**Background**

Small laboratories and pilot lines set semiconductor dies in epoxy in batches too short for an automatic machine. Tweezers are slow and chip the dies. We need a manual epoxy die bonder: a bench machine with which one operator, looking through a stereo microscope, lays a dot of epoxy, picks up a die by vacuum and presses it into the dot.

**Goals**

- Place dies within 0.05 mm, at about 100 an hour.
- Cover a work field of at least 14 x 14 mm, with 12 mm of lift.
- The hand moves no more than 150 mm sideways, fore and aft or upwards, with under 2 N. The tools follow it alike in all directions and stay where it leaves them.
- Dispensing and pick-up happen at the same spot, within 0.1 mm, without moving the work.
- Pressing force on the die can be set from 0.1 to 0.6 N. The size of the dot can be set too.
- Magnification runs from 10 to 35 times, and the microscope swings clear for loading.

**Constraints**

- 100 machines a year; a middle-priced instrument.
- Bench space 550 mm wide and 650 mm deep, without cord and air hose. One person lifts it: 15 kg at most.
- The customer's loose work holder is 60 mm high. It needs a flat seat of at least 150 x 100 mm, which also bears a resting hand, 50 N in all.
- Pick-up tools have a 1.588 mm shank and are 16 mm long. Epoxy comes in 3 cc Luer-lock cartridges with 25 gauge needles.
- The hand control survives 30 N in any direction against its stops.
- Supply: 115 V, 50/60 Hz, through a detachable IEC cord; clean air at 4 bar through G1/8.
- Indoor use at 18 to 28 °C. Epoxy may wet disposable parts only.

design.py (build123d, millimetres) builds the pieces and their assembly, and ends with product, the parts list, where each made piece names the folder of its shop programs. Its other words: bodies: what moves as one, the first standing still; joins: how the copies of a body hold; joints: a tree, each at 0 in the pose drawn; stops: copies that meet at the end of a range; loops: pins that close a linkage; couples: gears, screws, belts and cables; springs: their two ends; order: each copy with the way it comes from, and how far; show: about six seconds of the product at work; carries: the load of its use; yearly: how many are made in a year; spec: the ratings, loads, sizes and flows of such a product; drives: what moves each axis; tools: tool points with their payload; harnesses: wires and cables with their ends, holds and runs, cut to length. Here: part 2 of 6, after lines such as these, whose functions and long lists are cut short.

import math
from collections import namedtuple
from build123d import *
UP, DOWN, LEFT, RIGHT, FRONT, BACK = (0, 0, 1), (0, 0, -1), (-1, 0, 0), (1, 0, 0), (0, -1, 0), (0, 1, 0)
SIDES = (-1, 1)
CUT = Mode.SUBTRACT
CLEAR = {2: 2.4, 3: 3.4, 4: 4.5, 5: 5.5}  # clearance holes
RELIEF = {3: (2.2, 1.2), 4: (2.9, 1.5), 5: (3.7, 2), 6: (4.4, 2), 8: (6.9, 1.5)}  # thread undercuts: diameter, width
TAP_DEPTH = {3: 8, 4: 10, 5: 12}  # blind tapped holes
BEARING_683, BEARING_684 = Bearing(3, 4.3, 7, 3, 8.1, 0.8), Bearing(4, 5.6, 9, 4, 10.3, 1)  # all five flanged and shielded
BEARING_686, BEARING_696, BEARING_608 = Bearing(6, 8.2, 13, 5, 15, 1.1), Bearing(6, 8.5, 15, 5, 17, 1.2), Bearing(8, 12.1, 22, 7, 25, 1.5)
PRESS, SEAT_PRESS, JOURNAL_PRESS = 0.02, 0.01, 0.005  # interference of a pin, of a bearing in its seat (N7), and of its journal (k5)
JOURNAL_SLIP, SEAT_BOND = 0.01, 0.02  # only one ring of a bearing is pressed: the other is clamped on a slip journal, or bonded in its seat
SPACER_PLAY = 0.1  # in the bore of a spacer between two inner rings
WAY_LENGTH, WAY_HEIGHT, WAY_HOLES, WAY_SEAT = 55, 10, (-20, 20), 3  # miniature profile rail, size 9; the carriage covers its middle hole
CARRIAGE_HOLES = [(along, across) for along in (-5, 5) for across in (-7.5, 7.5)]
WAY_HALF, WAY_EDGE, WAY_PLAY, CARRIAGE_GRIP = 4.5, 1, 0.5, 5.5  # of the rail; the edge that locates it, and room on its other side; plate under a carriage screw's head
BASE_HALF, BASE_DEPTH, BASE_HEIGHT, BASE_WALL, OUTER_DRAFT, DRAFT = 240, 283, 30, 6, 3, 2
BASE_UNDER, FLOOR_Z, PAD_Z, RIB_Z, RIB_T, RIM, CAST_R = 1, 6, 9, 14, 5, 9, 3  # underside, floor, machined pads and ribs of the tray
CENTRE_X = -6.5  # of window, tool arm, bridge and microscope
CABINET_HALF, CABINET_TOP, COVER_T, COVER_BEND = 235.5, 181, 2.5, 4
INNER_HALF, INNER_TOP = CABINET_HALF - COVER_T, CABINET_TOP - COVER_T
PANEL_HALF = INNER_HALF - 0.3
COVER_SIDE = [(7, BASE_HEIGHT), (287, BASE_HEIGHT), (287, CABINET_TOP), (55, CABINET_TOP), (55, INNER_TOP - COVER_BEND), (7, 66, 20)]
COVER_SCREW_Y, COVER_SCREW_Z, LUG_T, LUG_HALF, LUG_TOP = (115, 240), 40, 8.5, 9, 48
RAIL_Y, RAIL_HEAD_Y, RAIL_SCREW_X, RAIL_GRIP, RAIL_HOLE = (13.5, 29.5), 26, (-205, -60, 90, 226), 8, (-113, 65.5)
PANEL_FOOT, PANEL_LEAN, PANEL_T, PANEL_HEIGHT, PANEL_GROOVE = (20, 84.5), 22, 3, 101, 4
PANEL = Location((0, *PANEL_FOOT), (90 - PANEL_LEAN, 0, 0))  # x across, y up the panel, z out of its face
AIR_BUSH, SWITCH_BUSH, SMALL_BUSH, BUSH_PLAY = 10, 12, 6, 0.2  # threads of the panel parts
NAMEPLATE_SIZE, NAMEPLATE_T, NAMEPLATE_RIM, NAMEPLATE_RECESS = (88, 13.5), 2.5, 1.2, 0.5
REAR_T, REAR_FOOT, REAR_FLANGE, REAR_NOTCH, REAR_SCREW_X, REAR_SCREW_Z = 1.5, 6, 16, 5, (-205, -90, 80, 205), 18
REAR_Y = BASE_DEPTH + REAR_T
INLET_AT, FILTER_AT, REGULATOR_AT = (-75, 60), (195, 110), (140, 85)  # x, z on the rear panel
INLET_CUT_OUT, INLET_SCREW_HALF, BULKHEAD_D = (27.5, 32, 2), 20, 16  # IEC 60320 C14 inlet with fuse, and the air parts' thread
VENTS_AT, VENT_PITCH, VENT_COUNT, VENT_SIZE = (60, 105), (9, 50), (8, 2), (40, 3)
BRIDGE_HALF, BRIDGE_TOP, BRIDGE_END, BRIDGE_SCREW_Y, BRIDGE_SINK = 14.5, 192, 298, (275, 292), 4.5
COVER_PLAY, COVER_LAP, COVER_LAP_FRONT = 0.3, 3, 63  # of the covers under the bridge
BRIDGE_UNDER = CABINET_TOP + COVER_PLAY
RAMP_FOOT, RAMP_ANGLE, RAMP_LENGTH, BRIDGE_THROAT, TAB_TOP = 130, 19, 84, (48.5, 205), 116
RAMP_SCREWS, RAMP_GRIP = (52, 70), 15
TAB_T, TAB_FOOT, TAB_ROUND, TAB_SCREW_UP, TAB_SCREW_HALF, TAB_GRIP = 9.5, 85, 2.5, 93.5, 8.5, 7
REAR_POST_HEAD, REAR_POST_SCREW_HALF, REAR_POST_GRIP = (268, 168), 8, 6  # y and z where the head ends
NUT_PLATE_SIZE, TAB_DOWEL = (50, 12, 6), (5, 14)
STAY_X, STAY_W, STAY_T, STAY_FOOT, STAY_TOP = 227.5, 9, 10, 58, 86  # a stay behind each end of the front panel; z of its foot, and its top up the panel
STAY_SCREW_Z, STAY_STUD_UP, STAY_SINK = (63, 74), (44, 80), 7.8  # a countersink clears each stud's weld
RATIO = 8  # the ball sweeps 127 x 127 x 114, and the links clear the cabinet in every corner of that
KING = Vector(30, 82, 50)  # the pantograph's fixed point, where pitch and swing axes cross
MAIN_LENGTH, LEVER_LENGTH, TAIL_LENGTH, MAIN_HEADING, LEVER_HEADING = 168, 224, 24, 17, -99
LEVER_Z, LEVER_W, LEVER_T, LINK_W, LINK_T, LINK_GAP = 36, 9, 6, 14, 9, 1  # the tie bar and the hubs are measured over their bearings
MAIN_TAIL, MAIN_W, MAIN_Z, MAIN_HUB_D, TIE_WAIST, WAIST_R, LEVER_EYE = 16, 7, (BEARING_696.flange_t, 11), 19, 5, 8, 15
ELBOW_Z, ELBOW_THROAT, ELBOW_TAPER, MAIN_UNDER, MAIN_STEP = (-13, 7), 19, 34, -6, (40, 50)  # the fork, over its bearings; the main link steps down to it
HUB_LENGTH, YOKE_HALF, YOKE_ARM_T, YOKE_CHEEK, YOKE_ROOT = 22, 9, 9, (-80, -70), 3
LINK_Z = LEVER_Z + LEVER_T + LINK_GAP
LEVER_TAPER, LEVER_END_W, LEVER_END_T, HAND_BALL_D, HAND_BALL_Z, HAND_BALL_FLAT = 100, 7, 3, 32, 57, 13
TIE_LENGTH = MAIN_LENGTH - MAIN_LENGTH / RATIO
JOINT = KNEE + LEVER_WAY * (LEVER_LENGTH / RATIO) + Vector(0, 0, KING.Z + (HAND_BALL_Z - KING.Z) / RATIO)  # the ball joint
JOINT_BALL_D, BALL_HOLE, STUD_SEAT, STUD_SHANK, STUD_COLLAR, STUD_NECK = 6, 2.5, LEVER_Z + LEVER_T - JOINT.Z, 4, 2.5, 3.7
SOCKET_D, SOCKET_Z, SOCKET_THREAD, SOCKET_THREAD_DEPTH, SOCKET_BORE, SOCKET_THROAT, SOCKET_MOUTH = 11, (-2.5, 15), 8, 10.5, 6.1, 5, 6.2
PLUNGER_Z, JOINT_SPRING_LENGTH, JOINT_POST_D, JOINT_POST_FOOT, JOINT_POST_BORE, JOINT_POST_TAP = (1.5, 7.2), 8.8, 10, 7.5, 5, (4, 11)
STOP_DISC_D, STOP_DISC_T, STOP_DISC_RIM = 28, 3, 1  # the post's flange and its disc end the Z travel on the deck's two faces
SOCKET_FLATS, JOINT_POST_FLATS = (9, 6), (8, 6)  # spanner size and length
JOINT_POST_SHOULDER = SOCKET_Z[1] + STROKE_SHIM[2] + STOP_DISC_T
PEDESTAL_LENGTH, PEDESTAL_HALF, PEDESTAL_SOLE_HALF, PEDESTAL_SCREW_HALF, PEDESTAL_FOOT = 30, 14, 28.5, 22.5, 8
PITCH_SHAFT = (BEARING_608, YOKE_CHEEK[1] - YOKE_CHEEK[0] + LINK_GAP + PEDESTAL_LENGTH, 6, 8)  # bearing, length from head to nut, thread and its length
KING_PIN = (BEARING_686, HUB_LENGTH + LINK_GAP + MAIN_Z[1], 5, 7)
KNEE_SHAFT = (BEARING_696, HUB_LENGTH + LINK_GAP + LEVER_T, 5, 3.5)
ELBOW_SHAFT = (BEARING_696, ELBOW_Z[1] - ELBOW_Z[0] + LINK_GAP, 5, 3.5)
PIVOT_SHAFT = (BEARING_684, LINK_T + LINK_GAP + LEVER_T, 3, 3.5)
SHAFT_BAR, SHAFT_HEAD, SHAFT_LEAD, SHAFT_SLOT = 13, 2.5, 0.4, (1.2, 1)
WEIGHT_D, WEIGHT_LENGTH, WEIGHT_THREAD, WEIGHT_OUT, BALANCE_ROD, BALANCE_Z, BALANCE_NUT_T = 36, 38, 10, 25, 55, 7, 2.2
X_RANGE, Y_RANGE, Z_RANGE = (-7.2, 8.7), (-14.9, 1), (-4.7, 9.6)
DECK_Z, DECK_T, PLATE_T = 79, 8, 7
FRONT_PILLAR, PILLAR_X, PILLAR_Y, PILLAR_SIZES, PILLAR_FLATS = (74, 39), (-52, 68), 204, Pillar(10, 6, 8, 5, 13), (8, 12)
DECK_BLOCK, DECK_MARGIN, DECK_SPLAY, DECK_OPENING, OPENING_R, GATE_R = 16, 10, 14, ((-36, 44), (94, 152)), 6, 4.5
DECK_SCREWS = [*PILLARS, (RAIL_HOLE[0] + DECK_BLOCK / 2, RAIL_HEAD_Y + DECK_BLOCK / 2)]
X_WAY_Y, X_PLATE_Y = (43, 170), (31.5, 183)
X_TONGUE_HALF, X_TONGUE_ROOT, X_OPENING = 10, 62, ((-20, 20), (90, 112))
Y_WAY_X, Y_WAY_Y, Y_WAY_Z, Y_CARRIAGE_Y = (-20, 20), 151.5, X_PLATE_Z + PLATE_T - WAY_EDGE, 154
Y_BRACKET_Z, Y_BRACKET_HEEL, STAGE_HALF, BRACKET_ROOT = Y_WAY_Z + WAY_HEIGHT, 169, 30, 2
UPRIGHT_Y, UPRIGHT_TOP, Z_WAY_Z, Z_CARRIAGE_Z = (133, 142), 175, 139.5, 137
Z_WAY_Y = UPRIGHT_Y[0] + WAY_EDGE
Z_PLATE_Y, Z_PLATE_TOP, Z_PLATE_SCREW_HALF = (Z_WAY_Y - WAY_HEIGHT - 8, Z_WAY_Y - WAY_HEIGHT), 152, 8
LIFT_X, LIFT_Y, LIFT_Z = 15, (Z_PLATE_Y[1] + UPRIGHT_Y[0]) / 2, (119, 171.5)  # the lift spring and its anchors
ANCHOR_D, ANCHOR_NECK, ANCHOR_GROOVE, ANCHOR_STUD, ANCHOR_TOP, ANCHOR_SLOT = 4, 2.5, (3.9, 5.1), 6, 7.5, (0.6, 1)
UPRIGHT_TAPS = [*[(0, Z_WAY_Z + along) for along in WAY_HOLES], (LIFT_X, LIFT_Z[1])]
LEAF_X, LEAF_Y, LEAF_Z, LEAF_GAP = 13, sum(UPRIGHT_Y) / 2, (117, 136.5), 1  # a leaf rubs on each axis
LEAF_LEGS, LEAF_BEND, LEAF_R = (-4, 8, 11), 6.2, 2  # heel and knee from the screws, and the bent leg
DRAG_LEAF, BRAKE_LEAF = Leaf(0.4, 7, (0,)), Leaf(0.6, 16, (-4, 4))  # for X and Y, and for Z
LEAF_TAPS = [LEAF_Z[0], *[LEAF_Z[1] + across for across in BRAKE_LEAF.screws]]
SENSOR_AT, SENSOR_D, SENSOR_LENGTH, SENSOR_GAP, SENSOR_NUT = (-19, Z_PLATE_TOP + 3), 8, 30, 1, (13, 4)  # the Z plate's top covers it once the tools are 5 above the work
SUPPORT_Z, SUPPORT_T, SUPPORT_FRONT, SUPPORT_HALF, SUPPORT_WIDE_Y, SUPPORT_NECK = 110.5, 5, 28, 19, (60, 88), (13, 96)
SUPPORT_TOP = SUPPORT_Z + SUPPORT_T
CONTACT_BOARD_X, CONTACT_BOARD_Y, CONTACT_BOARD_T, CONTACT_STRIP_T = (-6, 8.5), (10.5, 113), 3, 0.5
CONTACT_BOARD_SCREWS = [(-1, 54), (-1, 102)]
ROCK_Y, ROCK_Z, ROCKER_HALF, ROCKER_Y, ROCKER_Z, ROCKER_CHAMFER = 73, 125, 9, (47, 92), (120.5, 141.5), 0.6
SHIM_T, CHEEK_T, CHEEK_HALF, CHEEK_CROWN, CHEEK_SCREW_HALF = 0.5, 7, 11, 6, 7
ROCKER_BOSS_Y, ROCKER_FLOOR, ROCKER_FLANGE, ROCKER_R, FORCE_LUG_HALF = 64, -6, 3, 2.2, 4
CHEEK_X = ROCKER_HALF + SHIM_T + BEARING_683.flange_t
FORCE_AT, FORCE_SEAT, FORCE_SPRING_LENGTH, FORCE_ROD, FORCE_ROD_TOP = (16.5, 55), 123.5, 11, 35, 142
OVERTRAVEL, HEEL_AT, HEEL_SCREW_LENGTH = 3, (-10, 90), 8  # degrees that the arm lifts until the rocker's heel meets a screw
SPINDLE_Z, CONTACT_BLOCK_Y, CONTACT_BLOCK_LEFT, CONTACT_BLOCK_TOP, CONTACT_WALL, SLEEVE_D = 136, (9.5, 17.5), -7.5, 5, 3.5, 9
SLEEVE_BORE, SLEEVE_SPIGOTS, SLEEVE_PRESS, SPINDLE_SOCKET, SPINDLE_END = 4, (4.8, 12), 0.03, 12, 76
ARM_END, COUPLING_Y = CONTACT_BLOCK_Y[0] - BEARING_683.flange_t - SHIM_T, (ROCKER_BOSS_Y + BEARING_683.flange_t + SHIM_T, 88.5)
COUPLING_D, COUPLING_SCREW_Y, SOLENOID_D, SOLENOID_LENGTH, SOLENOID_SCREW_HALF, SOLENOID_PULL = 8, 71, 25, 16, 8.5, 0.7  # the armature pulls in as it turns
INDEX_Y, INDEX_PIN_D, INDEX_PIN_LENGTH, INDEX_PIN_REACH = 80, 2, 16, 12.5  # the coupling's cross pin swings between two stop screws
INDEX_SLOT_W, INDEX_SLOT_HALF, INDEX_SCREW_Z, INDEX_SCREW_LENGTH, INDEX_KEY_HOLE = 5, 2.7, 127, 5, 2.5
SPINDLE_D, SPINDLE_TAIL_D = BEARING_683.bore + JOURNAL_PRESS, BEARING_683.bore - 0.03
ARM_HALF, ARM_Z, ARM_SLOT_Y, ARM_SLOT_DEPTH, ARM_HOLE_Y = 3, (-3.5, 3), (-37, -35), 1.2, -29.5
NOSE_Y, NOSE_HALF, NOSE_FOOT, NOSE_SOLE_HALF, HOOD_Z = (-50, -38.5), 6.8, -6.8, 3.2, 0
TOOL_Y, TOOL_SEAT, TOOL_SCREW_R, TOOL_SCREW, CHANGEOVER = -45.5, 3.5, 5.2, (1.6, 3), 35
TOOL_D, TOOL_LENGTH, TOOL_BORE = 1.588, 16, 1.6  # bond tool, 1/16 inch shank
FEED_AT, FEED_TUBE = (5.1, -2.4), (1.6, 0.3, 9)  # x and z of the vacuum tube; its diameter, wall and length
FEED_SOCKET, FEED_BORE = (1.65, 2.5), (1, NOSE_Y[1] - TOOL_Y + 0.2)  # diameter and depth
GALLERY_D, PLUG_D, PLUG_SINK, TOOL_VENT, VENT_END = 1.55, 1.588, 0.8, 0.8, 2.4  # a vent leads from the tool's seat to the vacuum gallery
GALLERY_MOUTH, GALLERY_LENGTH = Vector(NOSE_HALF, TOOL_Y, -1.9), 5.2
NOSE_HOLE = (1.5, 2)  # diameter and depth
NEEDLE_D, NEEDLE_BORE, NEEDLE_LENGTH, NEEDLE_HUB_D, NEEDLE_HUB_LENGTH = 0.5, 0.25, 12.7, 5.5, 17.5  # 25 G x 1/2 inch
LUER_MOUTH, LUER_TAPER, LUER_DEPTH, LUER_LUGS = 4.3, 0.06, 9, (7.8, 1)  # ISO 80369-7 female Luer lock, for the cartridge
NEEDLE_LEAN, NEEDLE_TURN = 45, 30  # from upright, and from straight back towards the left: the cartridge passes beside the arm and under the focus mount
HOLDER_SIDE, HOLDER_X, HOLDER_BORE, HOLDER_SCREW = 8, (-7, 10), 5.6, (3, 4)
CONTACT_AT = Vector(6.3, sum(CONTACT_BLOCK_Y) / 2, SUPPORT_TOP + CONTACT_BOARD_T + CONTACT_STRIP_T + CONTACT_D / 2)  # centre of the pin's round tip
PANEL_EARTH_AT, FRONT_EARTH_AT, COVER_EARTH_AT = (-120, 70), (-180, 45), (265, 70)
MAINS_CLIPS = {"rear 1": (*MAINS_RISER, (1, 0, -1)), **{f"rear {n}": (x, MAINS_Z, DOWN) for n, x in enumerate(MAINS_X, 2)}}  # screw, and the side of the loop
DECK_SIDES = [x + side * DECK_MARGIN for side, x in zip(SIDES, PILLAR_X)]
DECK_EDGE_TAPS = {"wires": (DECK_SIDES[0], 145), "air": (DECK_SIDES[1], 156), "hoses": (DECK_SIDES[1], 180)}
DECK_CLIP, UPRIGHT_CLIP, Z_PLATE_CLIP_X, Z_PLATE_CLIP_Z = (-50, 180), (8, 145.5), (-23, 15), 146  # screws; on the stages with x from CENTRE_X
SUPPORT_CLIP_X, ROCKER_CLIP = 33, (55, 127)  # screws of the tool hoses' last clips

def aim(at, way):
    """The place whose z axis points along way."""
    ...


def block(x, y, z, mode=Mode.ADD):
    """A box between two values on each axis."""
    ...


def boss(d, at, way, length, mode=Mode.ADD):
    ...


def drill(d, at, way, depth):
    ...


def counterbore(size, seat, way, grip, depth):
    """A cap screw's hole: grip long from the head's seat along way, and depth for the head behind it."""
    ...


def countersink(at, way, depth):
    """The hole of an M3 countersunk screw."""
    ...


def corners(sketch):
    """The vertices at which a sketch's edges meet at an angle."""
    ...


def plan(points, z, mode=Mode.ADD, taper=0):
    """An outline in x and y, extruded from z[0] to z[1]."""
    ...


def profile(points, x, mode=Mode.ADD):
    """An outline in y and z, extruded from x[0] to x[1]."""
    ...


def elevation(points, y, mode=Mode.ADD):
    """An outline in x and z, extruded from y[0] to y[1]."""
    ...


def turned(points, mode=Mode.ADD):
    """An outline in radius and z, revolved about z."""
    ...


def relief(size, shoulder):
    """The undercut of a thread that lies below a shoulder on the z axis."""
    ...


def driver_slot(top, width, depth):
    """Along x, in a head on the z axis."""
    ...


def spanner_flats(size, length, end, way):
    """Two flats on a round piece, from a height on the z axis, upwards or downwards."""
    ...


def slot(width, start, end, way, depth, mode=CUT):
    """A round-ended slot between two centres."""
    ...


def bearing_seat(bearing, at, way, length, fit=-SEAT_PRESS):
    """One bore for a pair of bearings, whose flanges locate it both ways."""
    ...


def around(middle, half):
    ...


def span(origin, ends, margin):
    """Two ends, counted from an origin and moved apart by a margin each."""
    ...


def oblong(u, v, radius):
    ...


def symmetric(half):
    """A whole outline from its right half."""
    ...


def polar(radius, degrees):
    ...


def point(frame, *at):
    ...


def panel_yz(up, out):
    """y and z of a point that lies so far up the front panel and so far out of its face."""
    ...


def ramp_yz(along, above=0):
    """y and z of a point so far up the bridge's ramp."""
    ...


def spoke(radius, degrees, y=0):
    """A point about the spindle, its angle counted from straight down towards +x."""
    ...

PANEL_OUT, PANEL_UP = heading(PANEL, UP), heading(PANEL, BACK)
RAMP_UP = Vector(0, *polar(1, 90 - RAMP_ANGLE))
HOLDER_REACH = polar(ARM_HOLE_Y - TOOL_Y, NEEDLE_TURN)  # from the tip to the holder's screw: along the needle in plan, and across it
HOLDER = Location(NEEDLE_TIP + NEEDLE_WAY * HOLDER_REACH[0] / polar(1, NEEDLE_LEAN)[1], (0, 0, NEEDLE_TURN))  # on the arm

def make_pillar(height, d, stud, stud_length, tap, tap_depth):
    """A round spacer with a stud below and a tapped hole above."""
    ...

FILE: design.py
def make_panel_stay():
    """Screwed to the back of the cross rail."""
    slope, (panel_y, panel_z), back = math.tan(math.radians(PANEL_LEAN)), panel_yz(0, -PANEL_T), RAIL_HEAD_Y + STAY_T
    knee = panel_z + (RAIL_HEAD_Y - panel_y) / slope
    with BuildPart() as stay:
        profile([(RAIL_HEAD_Y, STAY_FOOT), (back, STAY_FOOT), (back, knee - STAY_T * math.tan(math.radians(PANEL_LEAN / 2)), 10), panel_yz(STAY_TOP, -PANEL_T - STAY_T),
                 panel_yz(STAY_TOP, -PANEL_T), (RAIL_HEAD_Y, knee)], (-STAY_W / 2, STAY_W / 2))
        for z in STAY_SCREW_Z:
            drill(CLEAR[4], (0, RAIL_HEAD_Y, z), BACK, STAY_T)
        with Locations(*[PANEL * Pos(0, up, -PANEL_T) for up in STAY_STUD_UP]):
            CounterSinkHole(CLEAR[4] / 2, STAY_SINK / 2, STAY_T, 90)
    return stay.part


def make_nameplate():
    with BuildPart() as plate:
        with BuildSketch():
            RectangleRounded(*NAMEPLATE_SIZE, 1)
        extrude(amount=NAMEPLATE_T)
        with BuildSketch(Plane.XY.offset(NAMEPLATE_T)):
            RectangleRounded(*[side - 2 * NAMEPLATE_RIM for side in NAMEPLATE_SIZE], 1.5)
        extrude(amount=-NAMEPLATE_RECESS, mode=CUT)
    return plate.part


def make_rear_panel():
    """Its top flange carries the covers."""
    flange_y = REAR_Y - REAR_FLANGE
    with BuildPart() as panel:
        profile([(BASE_DEPTH, REAR_FOOT), (REAR_Y, REAR_FOOT), (REAR_Y, INNER_TOP, 2 * REAR_T), (flange_y, INNER_TOP), (flange_y, INNER_TOP - REAR_T),
                 (BASE_DEPTH, INNER_TOP - REAR_T, REAR_T)], (-PANEL_HALF, PANEL_HALF))
        block(around(CENTRE_X, BRIDGE_HALF + 0.5), (flange_y, REAR_Y), (REAR_POST_HEAD[1] - REAR_NOTCH, INNER_TOP), CUT)
        for side in SIDES:
            block((side * PANEL_HALF, side * (PANEL_HALF - REAR_NOTCH)), (flange_y, REAR_Y), (INNER_TOP - REAR_NOTCH, INNER_TOP), CUT)
        with BuildSketch(Plane.XZ.offset(-REAR_Y)):
            for d, places in ((CLEAR[4], [*[(x, REAR_SCREW_Z) for x in REAR_SCREW_X], *[clip[:2] for clip in MAINS_CLIPS.values()]]), (4, [PANEL_EARTH_AT]),
                              (CLEAR[5], [(CENTRE_X + side * REAR_POST_SCREW_HALF, REAR_SCREW_Z) for side in SIDES]),
                              (CLEAR[3], [(INLET_AT[0] + side * INLET_SCREW_HALF, INLET_AT[1]) for side in SIDES]), (BULKHEAD_D + BUSH_PLAY, [FILTER_AT, REGULATOR_AT])):
                with Locations(*places):
                    Circle(d / 2)
            with Locations(INLET_AT):
                RectangleRounded(*INLET_CUT_OUT)
            with Locations(VENTS_AT), GridLocations(*VENT_PITCH, *VENT_COUNT):
                SlotOverall(*VENT_SIZE, rotation=90)
        extrude(amount=REAR_T, mode=CUT)
    return panel.part


def make_cover(side):
    """Top and one side; its inner edge slides under the bridge."""
    edge = CENTRE_X + side * (BRIDGE_HALF - COVER_LAP)
    with BuildPart() as cover:
        elevation([(edge, CABINET_TOP), (side * CABINET_HALF, CABINET_TOP, COVER_BEND + COVER_T), (side * CABINET_HALF, BASE_HEIGHT),
                   (side * INNER_HALF, BASE_HEIGHT), (side * INNER_HALF, INNER_TOP, COVER_BEND), (edge, INNER_TOP)], (0, BRIDGE_END))
        profile(COVER_SIDE, (-BASE_HALF, BASE_HALF), Mode.INTERSECT)
        for y in ((0, COVER_LAP_FRONT), (REAR_POST_HEAD[0] - 1, BRIDGE_END)):  # round the bridge's tab and the rear post
            block((CENTRE_X, CENTRE_X + side * (BRIDGE_HALF + COVER_PLAY)), y, (INNER_TOP, CABINET_TOP), CUT)
        for y in COVER_SCREW_Y:
            drill(CLEAR[4], (side * INNER_HALF, y, COVER_SCREW_Z), (side, 0, 0), COVER_T)
        drill(4, (side * INNER_HALF, *COVER_EARTH_AT), (side, 0, 0), COVER_T)  # for the earth stud
    return cover.part


def make_left_cover():
    return make_cover(-1)


def make_right_cover():
    return make_cover(1)


def make_rear_post():
    head_y, head_z = REAR_POST_HEAD
    with BuildPart() as post:
        profile([(REAR_Y, REAR_FOOT), (BRIDGE_END, REAR_FOOT), (BRIDGE_END, BRIDGE_UNDER), (head_y, BRIDGE_UNDER), (head_y, head_z), (REAR_Y, head_z, 4.5)], (-BRIDGE_HALF, BRIDGE_HALF))
        for y in BRIDGE_SCREW_Y:
            drill(4, (0, y, BRIDGE_UNDER), DOWN, TAP_DEPTH[4])
        for side in SIDES:
            counterbore(5, (side * REAR_POST_SCREW_HALF, REAR_Y + REAR_POST_GRIP, REAR_SCREW_Z), FRONT, REAR_POST_GRIP, BRIDGE_END - REAR_Y)
    return post.part


def make_bridge():
    """A bar over the covers, with a ramp for the microscope bracket and a tab down the front panel."""
    corner = (BRIDGE_UNDER - PANEL_FOOT[1]) / math.cos(math.radians(PANEL_LEAN))
    with BuildPart() as bridge:
        profile([(BRIDGE_END, BRIDGE_UNDER), (BRIDGE_END, BRIDGE_TOP, 1.5), (RAMP_FOOT, BRIDGE_TOP, 60), (*ramp_yz(RAMP_LENGTH), 3), (*BRIDGE_THROAT, 8), (*panel_yz(TAB_TOP, TAB_T), 6),
                 (*panel_yz(TAB_FOOT, TAB_T), 3), panel_yz(TAB_FOOT, 0), (*panel_yz(corner, 0), 4.5)], (-BRIDGE_HALF, BRIDGE_HALF))
        for y in BRIDGE_SCREW_Y:
            counterbore(4, (0, y, BRIDGE_TOP - BRIDGE_SINK), DOWN, BRIDGE_TOP - BRIDGE_UNDER, BRIDGE_SINK)
        with BuildSketch(Plane(PANEL)):
            with Locations((0, TAB_FOOT)):
                Rectangle(3 * BRIDGE_HALF, 2 * TAB_ROUND)
                RectangleRounded(2 * BRIDGE_HALF, BRIDGE_HALF, TAB_ROUND, align=(Align.CENTER, Align.MIN), mode=CUT)
        extrude(amount=TAB_T, mode=CUT)
        for side in SIDES:
            counterbore(2, point(PANEL, side * TAB_SCREW_HALF, TAB_SCREW_UP, TAB_GRIP), -PANEL_OUT, TAB_GRIP, TAB_T)
        drill(TAB_DOWEL[0], point(PANEL, 0, TAB_SCREW_UP, 0), PANEL_OUT, TAB_GRIP)  # its dowel takes the microscope's weight off the screws
        for along in RAMP_SCREWS:
            drill(5, (0, *ramp_yz(along)), -RAMP_UP, 14)
    return bridge.part


def make_nut_plate():
    """Takes the bridge's screws and dowel."""
    length, width, thickness = NUT_PLATE_SIZE
    with BuildPart() as plate:
        with BuildSketch():
            RectangleRounded(length, width, 2)
        extrude(amount=-thickness)
        for side in SIDES:
            drill(2, (side * TAB_SCREW_HALF, 0, 0), DOWN, thickness)
        drill(TAB_DOWEL[0] - PRESS, (0, 0, 0), DOWN, thickness)
    return plate.part


# ---- Manipulator
def make_pedestal():
    half, axis = PEDESTAL_LENGTH / 2 - BEARING_608.flange_t, KING.Z - PAD_Z
    with BuildPart() as pedestal:
        profile(symmetric([(PEDESTAL_SOLE_HALF, 0), (PEDESTAL_SOLE_HALF, PEDESTAL_FOOT), (PEDESTAL_HALF, PEDESTAL_FOOT, 4.2), (PEDESTAL_HALF, axis + PEDESTAL_HALF, 4)]), (-half, half))
        bearing_seat(BEARING_608, (-half, 0, axis), RIGHT, PEDESTAL_LENGTH)
        for side in SIDES:
            drill(CLEAR[5], (0, side * PEDESTAL_SCREW_HALF, 0), UP, PEDESTAL_FOOT)
    return pedestal.part


def make_yoke():
    """Pitches on the pedestal and reaches under the balance weight to the main link's swing bearings; its origin is the fixed point."""
    top = LINK_Z - LINK_GAP - BEARING_686.flange_t - KING.Z
    bottom, (outer, inner) = top - HUB_LENGTH + 2 * BEARING_686.flange_t, YOKE_CHEEK
    with BuildPart() as yoke:
        elevation([(outer, bottom), (YOKE_HALF, bottom), (YOKE_HALF, top), (-YOKE_HALF, top), *[(x, bottom + YOKE_ARM_T, YOKE_ROOT) for x in (-YOKE_HALF, inner)],
                   (inner, YOKE_HALF), (outer, YOKE_HALF)], (-YOKE_HALF, YOKE_HALF))
        fillet(yoke.edges().filter_by(Axis.Z).group_by(Axis.X)[-1], YOKE_HALF - 0.5)
        boss(BEARING_608.inner_ring, (outer, 0, 0), LEFT, LINK_GAP)
        drill(BEARING_608.bore, (outer - LINK_GAP, 0, 0), RIGHT, inner - outer + LINK_GAP)
        bearing_seat(BEARING_686, (0, 0, top), DOWN, HUB_LENGTH)
    return yoke.part


def make_shaft(bearing, grip, thread, thread_length):
    """Slips through two inner rings, their spacer and a link, which its nut clamps solid; no bending reaches the thread. z = 0 is the shoulder of its head."""
    journal, shoulder, head = (bearing.bore - JOURNAL_SLIP) / 2, bearing.inner_ring / 2, min(bearing.outside, SHAFT_BAR) / 2
    length, end = grip - RELIEF[thread][1], -grip - thread_length
    with BuildPart() as shaft:
        turned([(0, SHAFT_HEAD), (head - 0.3, SHAFT_HEAD), (head, SHAFT_HEAD - 0.3), (head, 0.5), (shoulder, 0.5), (shoulder, 0), (journal, 0), (journal, SHAFT_LEAD - length),
                (journal - 0.15, -length), (thread / 2, -length), (thread / 2, end + 0.5), (thread / 2 - 0.5, end), (0, end)])
        relief(thread, -length)
        driver_slot(SHAFT_HEAD, *SHAFT_SLOT)
    return shaft.part


def make_king_pin():
    return make_shaft(*KING_PIN)


def make_pitch_shaft():
    return make_shaft(*PITCH_SHAFT)


def make_knee_shaft():
    return make_shaft(*KNEE_SHAFT)


def make_elbow_shaft():
    return make_shaft(*ELBOW_SHAFT)


def make_pivot_shaft():
    return make_shaft(*PIVOT_SHAFT)


def make_spacer(bearing, hub):
    """Carries the nut's force from one inner ring to the other, past the balls. It is lapped to its hub until the pair turns freely without end play."""
    return make_coil(bearing.inner_ring, (bearing.inner_ring - bearing.bore - SPACER_PLAY) / 2, hub - 2 * bearing.width)


def make_hub_spacer():
    """Serves at king pin and knee."""
    return make_spacer(BEARING_686, HUB_LENGTH)


def make_pitch_spacer():
    return make_spacer(BEARING_608, PEDESTAL_LENGTH)


def make_main_link():
    """A tall hub at the knee and a fork at the elbow take the levers' moments, and its tail takes the balance rod."""
    (low, high), knee, half, radius = MAIN_Z, MAIN_LENGTH - TIE_LENGTH, MAIN_W / 2, MAIN_HUB_D / 2
    bottom, top = span(0, ELBOW_Z, -BEARING_696.flange_t)
    with BuildPart() as link:
        with BuildSketch(Plane.XY.offset(low)) as root:
            with Locations((-MAIN_TAIL, 0)):
                RectangleRounded(MAIN_TAIL + knee, LINK_W, 2, align=(Align.MIN, Align.CENTER))
            with Locations((knee, 0)):
                Circle(radius)
            Rectangle(MAIN_STEP[1], MAIN_W, align=(Align.MIN, Align.CENTER))
            fillet([corner for corner in corners(root.sketch_local) if corner.X < MAIN_STEP[0]], WAIST_R)
        extrude(amount=high - low)
        block((MAIN_STEP[0], MAIN_LENGTH), (-half, half), (MAIN_UNDER, top))
        with BuildSketch(Plane.XY.offset(bottom)):
            slope = math.degrees(math.asin(radius / math.hypot(ELBOW_TAPER, half)) - math.atan(half / ELBOW_TAPER))
            with Locations((MAIN_LENGTH, 0)):
                Circle(radius)
                Polygon((-ELBOW_TAPER, -half), polar(radius, -90 - slope), polar(radius, 90 + slope), (-ELBOW_TAPER, half), align=None)
        extrude(amount=top - bottom)
        elevation(oblong(around(MAIN_LENGTH, ELBOW_THROAT), span(0, ELBOW_Z, 0.2 - BEARING_696.width), 4.2), (-radius, radius), CUT)
        boss(MAIN_HUB_D, (knee, 0, low), UP, HUB_LENGTH - 2 * low)
        for x in (knee, MAIN_LENGTH):
            bearing_seat(BEARING_696, (x, 0, bottom), UP, HUB_LENGTH - bottom)
        drill(4, (-MAIN_TAIL, 0, BALANCE_Z), RIGHT, TAP_DEPTH[4])
        boss(BEARING_686.inner_ring, (0, 0, -LINK_GAP), UP, LINK_GAP + low)
        drill(BEARING_686.bore, (0, 0, -LINK_GAP), UP, high + LINK_GAP)
    return link.part


def make_tie_bar():
    """Waisted between its two bearing seats."""
    flange = BEARING_684.flange_t
    with BuildPart() as bar:
        slot(LINK_W, (0, 0, flange), (TIE_LENGTH, 0, flange), UP, LINK_T - 2 * flange, Mode.ADD)
        for x in (0, TIE_LENGTH):
            bearing_seat(BEARING_684, (x, 0, 0), UP, LINK_T)
        for side in SIDES:
            slot(2 * WAIST_R, *[(x, side * (TIE_WAIST / 2 + WAIST_R), 0) for x in (2 * WAIST_R, TIE_LENGTH - 2 * WAIST_R)], UP, LINK_T)
    return bar.part


def lever_bar(length, rise):
    """A bar that swells round its pivot, with a boss of that rise there and another on its tail, for the tie bar."""
    slot(LEVER_W, (-TAIL_LENGTH, 0, 0), (length, 0, 0), UP, LEVER_T, Mode.ADD)
    plan([(x, -y) for y, x in symmetric([(LEVER_W / 2, -LEVER_EYE), (LEVER_EYE / 2, 0), (LEVER_W / 2, LEVER_EYE)])], (0, LEVER_T))
    for x, bearing, height in ((0, BEARING_696, rise), (-TAIL_LENGTH, BEARING_684, LINK_GAP)):
        boss(bearing.inner_ring, (x, 0, LEVER_T), UP, height)
        drill(bearing.bore, (x, 0, 0), UP, LEVER_T + height)


def make_hand_lever():
    """Tapers towards the ball in width, and on its underside."""
    seat, tip = HAND_BALL_Z - HAND_BALL_FLAT - LEVER_Z, LEVER_LENGTH + LEVER_END_W / 2
    with BuildPart() as lever:
        plan([(x, -y) for y, x in symmetric([(LEVER_W / 2, 0), (LEVER_W / 2, LEVER_TAPER), (LEVER_END_W / 2, LEVER_LENGTH)])], (0, LEVER_T))
        lever_bar(0, LINK_GAP + ELBOW_Z[1] - BEARING_696.width)
        boss(LEVER_END_W, (LEVER_LENGTH, 0, 0), UP, seat)
        elevation([(LEVER_TAPER, 0), (tip, 0), (tip, LEVER_T - LEVER_END_T)], (-LEVER_W, LEVER_W), CUT)
        drill(4, (LEVER_LENGTH, 0, 0), UP, seat)
    return lever.part


def make_short_link():
    with BuildPart() as link:
        lever_bar(LEVER_LENGTH / RATIO, LINK_GAP)
        drill(STUD_SHANK - PRESS, (LEVER_LENGTH / RATIO, 0, 0), UP, LEVER_T)
    return link.part


def make_hand_ball():
    with BuildPart() as ball:
        Sphere(HAND_BALL_D / 2)
        split(bisect_by=Plane.XY.offset(-HAND_BALL_FLAT))
        drill(4, (0, 0, -HAND_BALL_FLAT), UP, 14)
    return ball.part


def make_balance_weight():
    with BuildPart() as weight:
        boss(WEIGHT_D, (0, 0, 0), UP, WEIGHT_LENGTH)
        chamfer(weight.edges().filter_by(GeomType.CIRCLE), 1)
        drill(4, (0, 0, 0), UP, WEIGHT_THREAD)
        drill(CLEAR[4], (0, 0, WEIGHT_THREAD), UP, WEIGHT_LENGTH)
    return weight.part


def make_ball_stud():
    """Pressed into the short link; the origin is the centre of the ball that is bonded on its stem."""
    stem, shank, collar, end = BALL_HOLE / 2 - 0.02, (STUD_SHANK + JOURNAL_PRESS) / 2, JOINT_BALL_D / 2, STUD_SEAT - LEVER_T
    with BuildPart() as stud:
        turned([(0, end), (shank - 0.3, end), (shank, end + SHAFT_LEAD), (shank, STUD_SEAT), (collar, STUD_SEAT), (collar, STUD_SEAT + STUD_COLLAR), (stem, -STUD_NECK),
                (stem, 0.8), (stem - 0.2, 1), (0, 1)])
    return stud.part


def make_drilled_ball(d, hole):
    with BuildPart() as ball:
        Sphere(d / 2)
        drill(hole, (0, 0, 1), DOWN, d)
    return ball.part

def make_ball_socket():
    """A cap nut whose 60 degree cone seats the ball; its origin is the ball's centre."""
    (foot, top), outside, bore, throat, mouth = SOCKET_Z, SOCKET_D / 2, SOCKET_BORE / 2, SOCKET_THROAT / 2, SOCKET_MOUTH / 2
    cone = [(radius, radius * math.sqrt(3) - JOINT_BALL_D) for radius in (bore, throat)]
    with BuildPart() as socket:
        turned([(mouth, foot), (outside - 0.8, foot), (outside, foot + 0.8), (outside, top), (bore, top), *cone, (throat, foot + mouth - throat)])
        drill(SOCKET_THREAD, (0, 0, top), DOWN, SOCKET_THREAD_DEPTH)
        spanner_flats(*SOCKET_FLATS, foot, 1)
    return socket.part


def make_joint_plunger():
    """Its 90 degree cone presses the ball into the socket."""
    (foot, top), radius, apex = PLUNGER_Z, JOINT_BALL_D / 2, JOINT_BALL_D / math.sqrt(2)
    with BuildPart() as plunger:
        turned([(0, apex), (apex - foot, foot), (radius, foot), (radius, top), (0, top)])
    return plunger.part


def make_joint_post():
    """Hangs from the tool support and houses the ball joint's spring. It stops on the deck in all six directions, which spares the ways eight times the hand's force."""
    foot, shoulder, top, stud, radius = JOINT_POST_FOOT, JOINT_POST_SHOULDER, SUPPORT_Z - JOINT.Z, SOCKET_THREAD / 2, JOINT_POST_D / 2
    flange, rim = DECK_Z + DECK_T - Z_RANGE[0] - JOINT.Z, STOP_DISC_D / 2
    with BuildPart() as post:
        turned([(0, foot), (stud - 0.5, foot), (stud, foot + 0.5), (stud, shoulder), (radius, shoulder), (radius, flange), (rim, flange), (rim, flange + STOP_DISC_RIM),
                (radius, flange + STOP_DISC_RIM + STOP_DISC_T), (radius, top), (0, top)])
        relief(SOCKET_THREAD, shoulder)
        drill(JOINT_POST_BORE, (0, 0, PLUNGER_Z[1]), UP, JOINT_SPRING_LENGTH)
        drill(JOINT_POST_TAP[0], (0, 0, top), DOWN, JOINT_POST_TAP[1])
        spanner_flats(*JOINT_POST_FLATS, top, -1)
    return post.part


def make_stop_disc():
    """Clamped between the ball socket's shim and the post's shoulder."""
    with BuildPart() as disc:
        boss(STOP_DISC_D, (0, 0, 0), UP, STOP_DISC_T)
        drill(SOCKET_THREAD + 0.1, (0, 0, 0), UP, STOP_DISC_T)
    return disc.part


# ---- Follower
def make_deck_pillar():
    with BuildPart() as pillar:
        add(make_pillar(DECK_Z - PAD_Z, *PILLAR_SIZES))
        spanner_flats(*PILLAR_FLATS, 0, 1)
    return pillar.part


def make_deck_block():
    """Ties the deck to the cross rail; its origin is where the rail's screw enters."""
    top = DECK_Z - RAIL_HOLE[1]
    with BuildPart() as piece:
        block((-DECK_BLOCK / 2, DECK_BLOCK), (0, DECK_BLOCK), (-8, top))
        drill(5, (0, 0, 0), BACK, DECK_BLOCK)
        drill(5, (DECK_SCREWS[-1][0] - RAIL_HOLE[0], DECK_BLOCK / 2, top), DOWN, 13)
    return piece.part


def make_deck():
    """The sides of one opening stop the ball joint's post at the ends of X and Y; the other lightens it."""
    front, ear = RAIL_HEAD_Y + 0.5, RAIL_HOLE[0] - DECK_BLOCK / 2
    (left, right), back, drag_edge = DECK_SIDES, PILLAR_Y + DECK_MARGIN, X_PLATE_Y[1] - LEAF_GAP
    horn, (lug_x, lug_y) = 2 * DECK_MARGIN, (at + DECK_MARGIN for at in FRONT_PILLAR)
    with BuildPart() as deck:
        plan([(ear, front, 3), (lug_x, front, 3), (lug_x, lug_y, 6), (right, lug_y + DECK_SPLAY, 10), (right, back, 6), (right - horn, back, 6),
              (right - horn - DECK_SPLAY, drag_edge, 8), (left + horn + DECK_SPLAY, drag_edge, 8),
              (left + horn, back, 6), (left, back, 6), (left, front + DECK_BLOCK + DECK_SPLAY, 10), (ear, front + DECK_BLOCK, 3)], (0, DECK_T))
        plan(oblong(span(JOINT.X, X_RANGE, JOINT_POST_D / 2), span(JOINT.Y, Y_RANGE, JOINT_POST_D / 2), GATE_R), (0, DECK_T), CUT)
        plan(oblong(*DECK_OPENING, OPENING_R), (0, DECK_T), CUT)
        for x, y in DECK_SCREWS:
            drill(CLEAR[5], (x, y, 0), UP, DECK_T)
        for y, play in zip(X_WAY_Y, (0, WAY_PLAY)):  # the front rail lies against its edge, and the other is set parallel to it
            plan(oblong(around(CENTRE_X, WAY_LENGTH / 2 + 5), (y - WAY_HALF - play, y + WAY_HALF + WAY_PLAY), 4.2), (DECK_T - WAY_EDGE, DECK_T), CUT)
            for along in WAY_HOLES:
                drill(3, (CENTRE_X + along, y, 0), UP, DECK_T)
        drill(4, (*DECK_CLIP, 0), UP, DECK_T)
        for x, y in DECK_EDGE_TAPS.values():
            drill(4, (x, y, DECK_T / 2), (-x, 0, 0), TAP_DEPTH[4])
    return deck.part


def make_x_plate():
    """Its tongue lies on the front carriage."""
    front, back = X_PLATE_Y
    with BuildPart() as plate:
        plan(symmetric([(X_TONGUE_HALF, front, 2), (X_TONGUE_HALF, X_TONGUE_ROOT, OPENING_R), (STAGE_HALF, X_TONGUE_ROOT, 2), (STAGE_HALF, back, 2)]), (0, PLATE_T))
        for y in X_WAY_Y:
            for along, across in CARRIAGE_HOLES:
                drill(CLEAR[3], (along, y + across, 0), UP, PLATE_T)
                drill(6, (along, y + across, CARRIAGE_GRIP), UP, PLATE_T)
        plan(oblong(*X_OPENING, OPENING_R), (0, PLATE_T), CUT)
        for side, x, play in zip(SIDES, Y_WAY_X, (0, WAY_PLAY)):
            plan(oblong(sorted((x - side * (WAY_HALF + play), x + side * STAGE_HALF)), (Y_WAY_Y - WAY_LENGTH / 2 - OPENING_R, back + OPENING_R), 5.5), (PLATE_T - WAY_EDGE, PLATE_T), CUT)
            for along in WAY_HOLES:
                drill(3, (x, Y_WAY_Y + along, 0), UP, PLATE_T)
        drill(3, (LEAF_X, back, PLATE_T / 2), FRONT, TAP_DEPTH[3])
    return plate.part


def make_y_bracket():
    """Rides on the Y carriages; its upright carries the Z way and the height sensor."""
    half, foot = STAGE_HALF + LEAF_GAP, Y_BRACKET_Z + CARRIAGE_GRIP
    face, back = UPRIGHT_Y
    with BuildPart() as bracket:
        profile([(face, Y_BRACKET_Z), (Y_BRACKET_HEEL, Y_BRACKET_Z), (Y_BRACKET_HEEL, foot), (back, foot, BRACKET_ROOT), (back, UPRIGHT_TOP), (face, UPRIGHT_TOP)], (-half, half))
        for x in Y_WAY_X:
            for along, across in CARRIAGE_HOLES:
                drill(CLEAR[3], (x + across, Y_CARRIAGE_Y + along, Y_BRACKET_Z), UP, CARRIAGE_GRIP)
        block((-WAY_HALF, WAY_HALF + WAY_PLAY), (face, Z_WAY_Y), (Y_BRACKET_Z, UPRIGHT_TOP), CUT)
        for x, z in UPRIGHT_TAPS:
            drill(3, (x, face, z), BACK, back - face + 2)
        for z in LEAF_TAPS:
            drill(3, (-half, LEAF_Y, z), RIGHT, TAP_DEPTH[3])
        for d, (x, z) in ((SENSOR_D + 0.5, SENSOR_AT), (4, UPRIGHT_CLIP)):
            drill(d, (x, face, z), BACK, back - face)
    return bracket.part


def make_z_plate():
    face, back = Z_PLATE_Y
    with BuildPart() as plate:
        elevation([(-STAGE_HALF, SUPPORT_TOP), (LIFT_X + 5, SUPPORT_TOP), (LIFT_X + 5, Z_PLATE_TOP, 3), (-STAGE_HALF, Z_PLATE_TOP)], Z_PLATE_Y)
        for along, across in CARRIAGE_HOLES:
            counterbore(3, (across, back - CARRIAGE_GRIP, Z_CARRIAGE_Z + along), BACK, CARRIAGE_GRIP, back - face)
        drill(3, (LIFT_X, face, LIFT_Z[0]), BACK, back - face)
        for x in Z_PLATE_CLIP_X:
            drill(4, (x, face, Z_PLATE_CLIP_Z), BACK, back - face)
        for side in SIDES:
            drill(3, (side * Z_PLATE_SCREW_HALF, (face + back) / 2, SUPPORT_TOP), UP, TAP_DEPTH[3])
    return plate.part


def make_spring_anchor():
    """A post with a groove for the lift spring's loop."""
    radius, neck, (low, high) = ANCHOR_D / 2, ANCHOR_NECK / 2, ANCHOR_GROOVE
    with BuildPart() as anchor:
        turned([(0, -ANCHOR_STUD), (1.1, -ANCHOR_STUD), (1.5, 0.4 - ANCHOR_STUD), (1.5, 0), (radius, 0), (radius, low), (neck, low), (neck, high), (radius, high),
                (radius, ANCHOR_TOP - 0.3), (radius - 0.3, ANCHOR_TOP), (0, ANCHOR_TOP)])
        relief(3, 0)
        driver_slot(ANCHOR_TOP, *ANCHOR_SLOT)
    return anchor.part


def make_lift_spring():
    """An extension spring with a loop at each end; z = 0 is the lower anchor's axis."""
    span, loop, wire = LIFT_Z[1] - LIFT_Z[0], 3.2, 0.55
    centre = loop - wire / 2 - ANCHOR_NECK / 2
    with BuildPart() as spring:
        add(make_coil(2 * loop + wire, wire, span - 2 * (centre + loop)).moved(Pos(0, 0, centre + loop)))
        for z, inward in ((centre, 1), (span - centre, -1)):
            with Locations(aim((0, 0, z), BACK)):
                Cylinder(loop + wire / 2, wire)
                Cylinder(loop - wire / 2, wire, mode=CUT)
            block((-loop, loop), (-wire / 2, wire / 2), (z + inward * loop, z + inward * (loop + wire)))
    return spring.part


def make_leaf(thickness, width, screws):
    """Screwed down at the origin; its bent end rubs on the next stage's edge."""
    heel, knee, leg = LEAF_LEGS
    tip = Vector(knee, 0) + polar(leg, -LEAF_BEND)
    over = tip + polar(thickness, 90 - LEAF_BEND)
    with BuildPart() as leaf:
        elevation([(heel, 0), (knee, 0, LEAF_R), (tip.X, tip.Y), (over.X, over.Y), (knee + thickness * math.tan(math.radians(LEAF_BEND / 2)), thickness, LEAF_R + thickness),
                   (heel, thickness)], (-width / 2, width / 2))
        for y in screws:
            drill(CLEAR[3], (0, y, 0), UP, thickness)
    return leaf.part


def make_drag_leaf():
    return make_leaf(*DRAG_LEAF)


def make_brake_leaf():
    return make_leaf(*BRAKE_LEAF)


def make_height_sensor():
    """z = 0 is its sensing face."""
    with BuildPart() as sensor:
        boss(SENSOR_D, (0, 0, 0), DOWN, SENSOR_LENGTH)
        chamfer(sensor.edges().filter_by(GeomType.CIRCLE), 0.5)
    return sensor.part


# ---- Tool head
SUPPORT_SCREWS = [*[(side * (CHEEK_X + CHEEK_T / 2), ROCK_Y + end * CHEEK_SCREW_HALF) for side in SIDES for end in SIDES],
                  *[(side * Z_PLATE_SCREW_HALF, sum(Z_PLATE_Y) / 2) for side in SIDES]]


def make_tool_support():
    """Its nose carries the contact board, and its wing takes the ball joint's post and the vacuum hose's clip."""
    (left, right), (shoulder, hip), (neck, neck_y), back = CONTACT_BOARD_X, SUPPORT_WIDE_Y, SUPPORT_NECK, Z_PLATE_Y[1]
    post, pad = JOINT.X - CENTRE_X, JOINT_POST_D / 2
    front = FORCE_AT[1] - pad
    wing = [(SUPPORT_HALF, front, 4), (SUPPORT_HALF + pad, JOINT.Y - pad, 4), (post + pad, JOINT.Y - pad, 4), (post + pad, JOINT.Y + pad, 4)]
    with BuildPart() as support:
        plan([(left, SUPPORT_FRONT, 1.5), (right, SUPPORT_FRONT, 1.5), (right, front, 4), *wing, (neck, neck_y, 6), (neck, back),
              (-neck, back), (-neck, neck_y, 6), (-SUPPORT_HALF, hip, 6), (-SUPPORT_HALF, shoulder, 6), (left, front, 4)], (0, SUPPORT_T))
        for x, y in SUPPORT_SCREWS:
            countersink((x, y, 0), UP, SUPPORT_T)
        for x, y in (*CONTACT_BOARD_SCREWS, HEEL_AT, FORCE_AT):
            drill(3, (x, y, 0), UP, SUPPORT_T)
        drill(4, (SUPPORT_CLIP_X, ROCK_Y, 0), UP, SUPPORT_T)
        drill(CLEAR[4], (post, JOINT.Y, 0), UP, SUPPORT_T)
    return support.part


def make_contact_board():
    """Reaches through the window under the arm."""
    with BuildPart() as board:
        plan(oblong(CONTACT_BOARD_X, CONTACT_BOARD_Y, 1.5), (0, CONTACT_BOARD_T))
        for x, y in CONTACT_BOARD_SCREWS:
            countersink((x, y, CONTACT_BOARD_T), DOWN, CONTACT_BOARD_T)
    return board.part


def make_contact_strip():
    """The pin lands on its front end; the signal wire is soldered to the other."""
    with BuildPart() as strip:
        slot(4, (0, 0, 0), (0, sum(CONTACT_BOARD_Y) - 2 * CONTACT_AT.Y, 0), UP, CONTACT_STRIP_T, Mode.ADD)
    return strip.part


def make_pivot_cheek():
    """Serves on either side; a key reaches the changeover's stop screw through it."""
    axis = ROCK_Z - SUPPORT_TOP
    with BuildPart() as cheek:
        profile(symmetric([(CHEEK_HALF, 0), (CHEEK_HALF, axis + CHEEK_CROWN, 5)]), (0, CHEEK_T))
        bearing_seat(BEARING_683, (0, 0, axis), RIGHT, CHEEK_T, SEAT_BOND)
        for side in SIDES:
            drill(3, (CHEEK_T / 2, side * CHEEK_SCREW_HALF, 0), UP, 7)
            drill(INDEX_KEY_HOLE, (0, side * (INDEX_Y - ROCK_Y), INDEX_SCREW_Z - SUPPORT_TOP), RIGHT, CHEEK_T)
    return cheek.part


def make_rocker():
    """Holds the arm's sleeve in front and the changeover solenoid, which balances it, behind; z = 0 on the spindle."""
    (front, back), (lug_x, lug_y), half, flange = ROCKER_Y, FORCE_AT, ROCKER_HALF, ROCKER_Y[1] - ROCKER_FLANGE
    low, high = (z - SPINDLE_Z for z in ROCKER_Z)
    lug = symmetric([(FORCE_LUG_HALF + 3, 0), (FORCE_LUG_HALF + 3, half), (FORCE_LUG_HALF, half, ROCKER_R), (FORCE_LUG_HALF, lug_x + FORCE_LUG_HALF, 3)])
    with BuildPart() as rocker:
        plan(symmetric([(half, front), (half, flange, ROCKER_R), (SOLENOID_D / 2, flange), (SOLENOID_D / 2, back)]), (low, high))
        chamfer(rocker.edges().group_by(Axis.Y)[0], ROCKER_CHAMFER)
        block((-2 * half, 2 * half), (ROCKER_BOSS_Y, flange), (ROCKER_FLOOR, high), CUT)
        plan([(x, lug_y - across, *radius) for across, x, *radius in lug], (low, FORCE_SEAT - SPINDLE_Z))
        slot(INDEX_SLOT_W, *[(side * INDEX_SLOT_HALF, INDEX_Y, low) for side in SIDES], UP, ROCKER_FLOOR - low)
        drill(3, (-half, INDEX_Y, INDEX_SCREW_Z - SPINDLE_Z), RIGHT, 2 * half)
        drill(3.6, (*FORCE_AT, low), UP, 5)
        drill(BEARING_683.bore - PRESS, (-half, ROCK_Y, ROCK_Z - SPINDLE_Z), RIGHT, 2 * half)
        bearing_seat(BEARING_683, (0, front, 0), BACK, ROCKER_BOSS_Y - front, SEAT_BOND)
        drill(COUPLING_D + 0.5, (0, back, 0), FRONT, ROCKER_FLANGE)
        drill(4, (-half, ROCKER_CLIP[0], ROCKER_CLIP[1] - SPINDLE_Z), RIGHT, TAP_DEPTH[4])
        for side in SIDES:
            drill(CLEAR[3], (side * SOLENOID_SCREW_HALF, back, 0), FRONT, ROCKER_FLANGE)
    return rocker.part


def make_arm_sleeve():
    """Its spigots are pressed into the bearing seats of contact block and rocker; z = 0 is the front shoulder."""
    length, (front, rear) = ROCKER_Y[0] - CONTACT_BLOCK_Y[1], SLEEVE_SPIGOTS
    bore, spigot, outside = SLEEVE_BORE / 2, (BEARING_683.outside + SEAT_BOND + SLEEVE_PRESS) / 2, SLEEVE_D / 2
    with BuildPart() as sleeve:
        turned([(bore, -front), (spigot - 0.2, -front), (spigot, 0.5 - front), (spigot, 0), (outside, 0), (outside, length), (spigot, length),
                (spigot, length + rear - 0.5), (spigot - 0.2, length + rear), (bore, length + rear)])
    return sleeve.part


def make_tool_arm():
    """Rolls with the spindle, z = 0, to bring the needle or the pick-up tool down; a plugged gallery leads the vacuum to the tool."""
    (front, back), (low, top), (feed_x, feed_z) = NOSE_Y, ARM_Z, FEED_AT
    bevel = NOSE_FOOT + (NOSE_HALF - NOSE_SOLE_HALF) * math.tan(math.radians(CHANGEOVER))  # square to the pick-up tool
    with BuildPart() as arm:
        plan(symmetric([(NOSE_HALF, front, 2), (NOSE_HALF, back), (ARM_HALF, back + 3.5, 3), (ARM_HALF, ARM_END)]), (HOOD_Z, top))
        plan(symmetric([(NOSE_HALF, front, 2), (NOSE_HALF, back), (ARM_HALF, back, 1.25), (ARM_HALF, back + 5)]), (low, HOOD_Z))
        plan(symmetric([(NOSE_HALF, front, 2), (NOSE_HALF, back)]), (NOSE_FOOT, low))
        elevation(symmetric([(NOSE_SOLE_HALF, NOSE_FOOT), (NOSE_HALF, bevel, 1.5), (NOSE_HALF, top, 2.5)]), (front, ARM_END), Mode.INTERSECT)
        block((-ARM_HALF, ARM_HALF), (back, ARM_END), ARM_Z)
        drill(BEARING_683.bore - PRESS, (0, ARM_END, 0), FRONT, SPINDLE_SOCKET + 1)
        slot(2, *[(0, y, top) for y in ARM_SLOT_Y], DOWN, ARM_SLOT_DEPTH)
        drill(2, (0, ARM_HOLE_Y, top), DOWN, top - low)  # for the needle holder's screw
        drill(NOSE_HOLE[0], (0, front, 0), BACK, NOSE_HOLE[1])
        for d, depth in (FEED_SOCKET, FEED_BORE):
            drill(d, (feed_x, back, feed_z), FRONT, depth)
        drill(GALLERY_D, GALLERY_MOUTH, LEFT, GALLERY_LENGTH)
        drill(TOOL_BORE, spoke(TOOL_SEAT, CHANGEOVER, TOOL_Y), spoke(1, CHANGEOVER), NOSE_HALF)  # for a bond tool of 1.588
        drill(TOOL_VENT, spoke(VENT_END, CHANGEOVER, TOOL_Y), spoke(1, CHANGEOVER), TOOL_SEAT)
        drill(TOOL_SCREW[0], spoke(TOOL_SCREW_R, CHANGEOVER, front), BACK, TOOL_Y - front + 1.3)
    return arm.part


def make_spindle():
    """Pressed into the arm, whose end is z = 0; its tail slides in the coupling."""
    radius, tail, shoulder, end = SPINDLE_D / 2, SPINDLE_TAIL_D / 2, COUPLING_Y[0] - SHIM_T - ARM_END, SPINDLE_END - ARM_END
    with BuildPart() as spindle:
        turned([(0, -SPINDLE_SOCKET), (radius - 0.3, -SPINDLE_SOCKET), (radius, 0.3 - SPINDLE_SOCKET), (radius, shoulder), (tail, shoulder), (tail, end - 0.3), (tail - 0.3, end), (0, end)])
    return spindle.part


def make_feed_tube():
    return make_coil(*FEED_TUBE)


def make_pick_up_tool():
    """z = 0 is the end of the shank."""
    with BuildPart() as tool:
        turned([(0.4, 0), (TOOL_D / 2, 0), (TOOL_D / 2, TOOL_LENGTH - 3.5), (0.25, TOOL_LENGTH), (0.125, TOOL_LENGTH), (0.4, TOOL_LENGTH - 3.5)])
    return tool.part


def make_needle():
    """Locks onto the epoxy cartridge and is thrown away with it."""
    hub, end, (lugs, lug_t) = NEEDLE_HUB_D / 2, NEEDLE_LENGTH + NEEDLE_HUB_LENGTH, LUER_LUGS
    throat, neck = (LUER_MOUTH - LUER_TAPER * LUER_DEPTH) / 2, NEEDLE_LENGTH + 2
    with BuildPart() as needle:
        turned([(NEEDLE_BORE / 2, 0), (NEEDLE_D / 2, 0), (NEEDLE_D / 2, NEEDLE_LENGTH), (1, NEEDLE_LENGTH), (hub, neck), (hub, end - lug_t), (lugs / 2, end - lug_t), (lugs / 2, end),
                (LUER_MOUTH / 2, end), (throat, end - LUER_DEPTH), (NEEDLE_BORE / 2, neck)])
        spanner_flats(NEEDLE_HUB_D + 0.2, lug_t, end, -1)
    return needle.part


def make_needle_holder():
    """Clamps the needle's hub at a slant."""
    half, way = HOLDER_SIDE / 2, Vector(UP).rotate(Axis.X, -NEEDLE_LEAN)
    land = half * math.tan(math.radians(NEEDLE_LEAN / 2))
    with BuildPart() as holder:
        profile([(-land, -half), (half, -half), (half, land), (land, half), (-half, half), (-half, -land)], HOLDER_X)
        with Locations(HOLDER.inverse()):
            block((-ARM_HALF, 3 * ARM_HALF), (TOOL_Y, 0), ARM_Z, CUT)
        drill(HOLDER_BORE, way * -HOLDER_SIDE, way, 2 * HOLDER_SIDE)
        drill(HOLDER_SCREW[0], (0, 0, 0), LEFT, -HOLDER_X[0])
        drill(CLEAR[2], (HOLDER_REACH[1], 0, -half), UP, HOLDER_SIDE)
    return holder.part
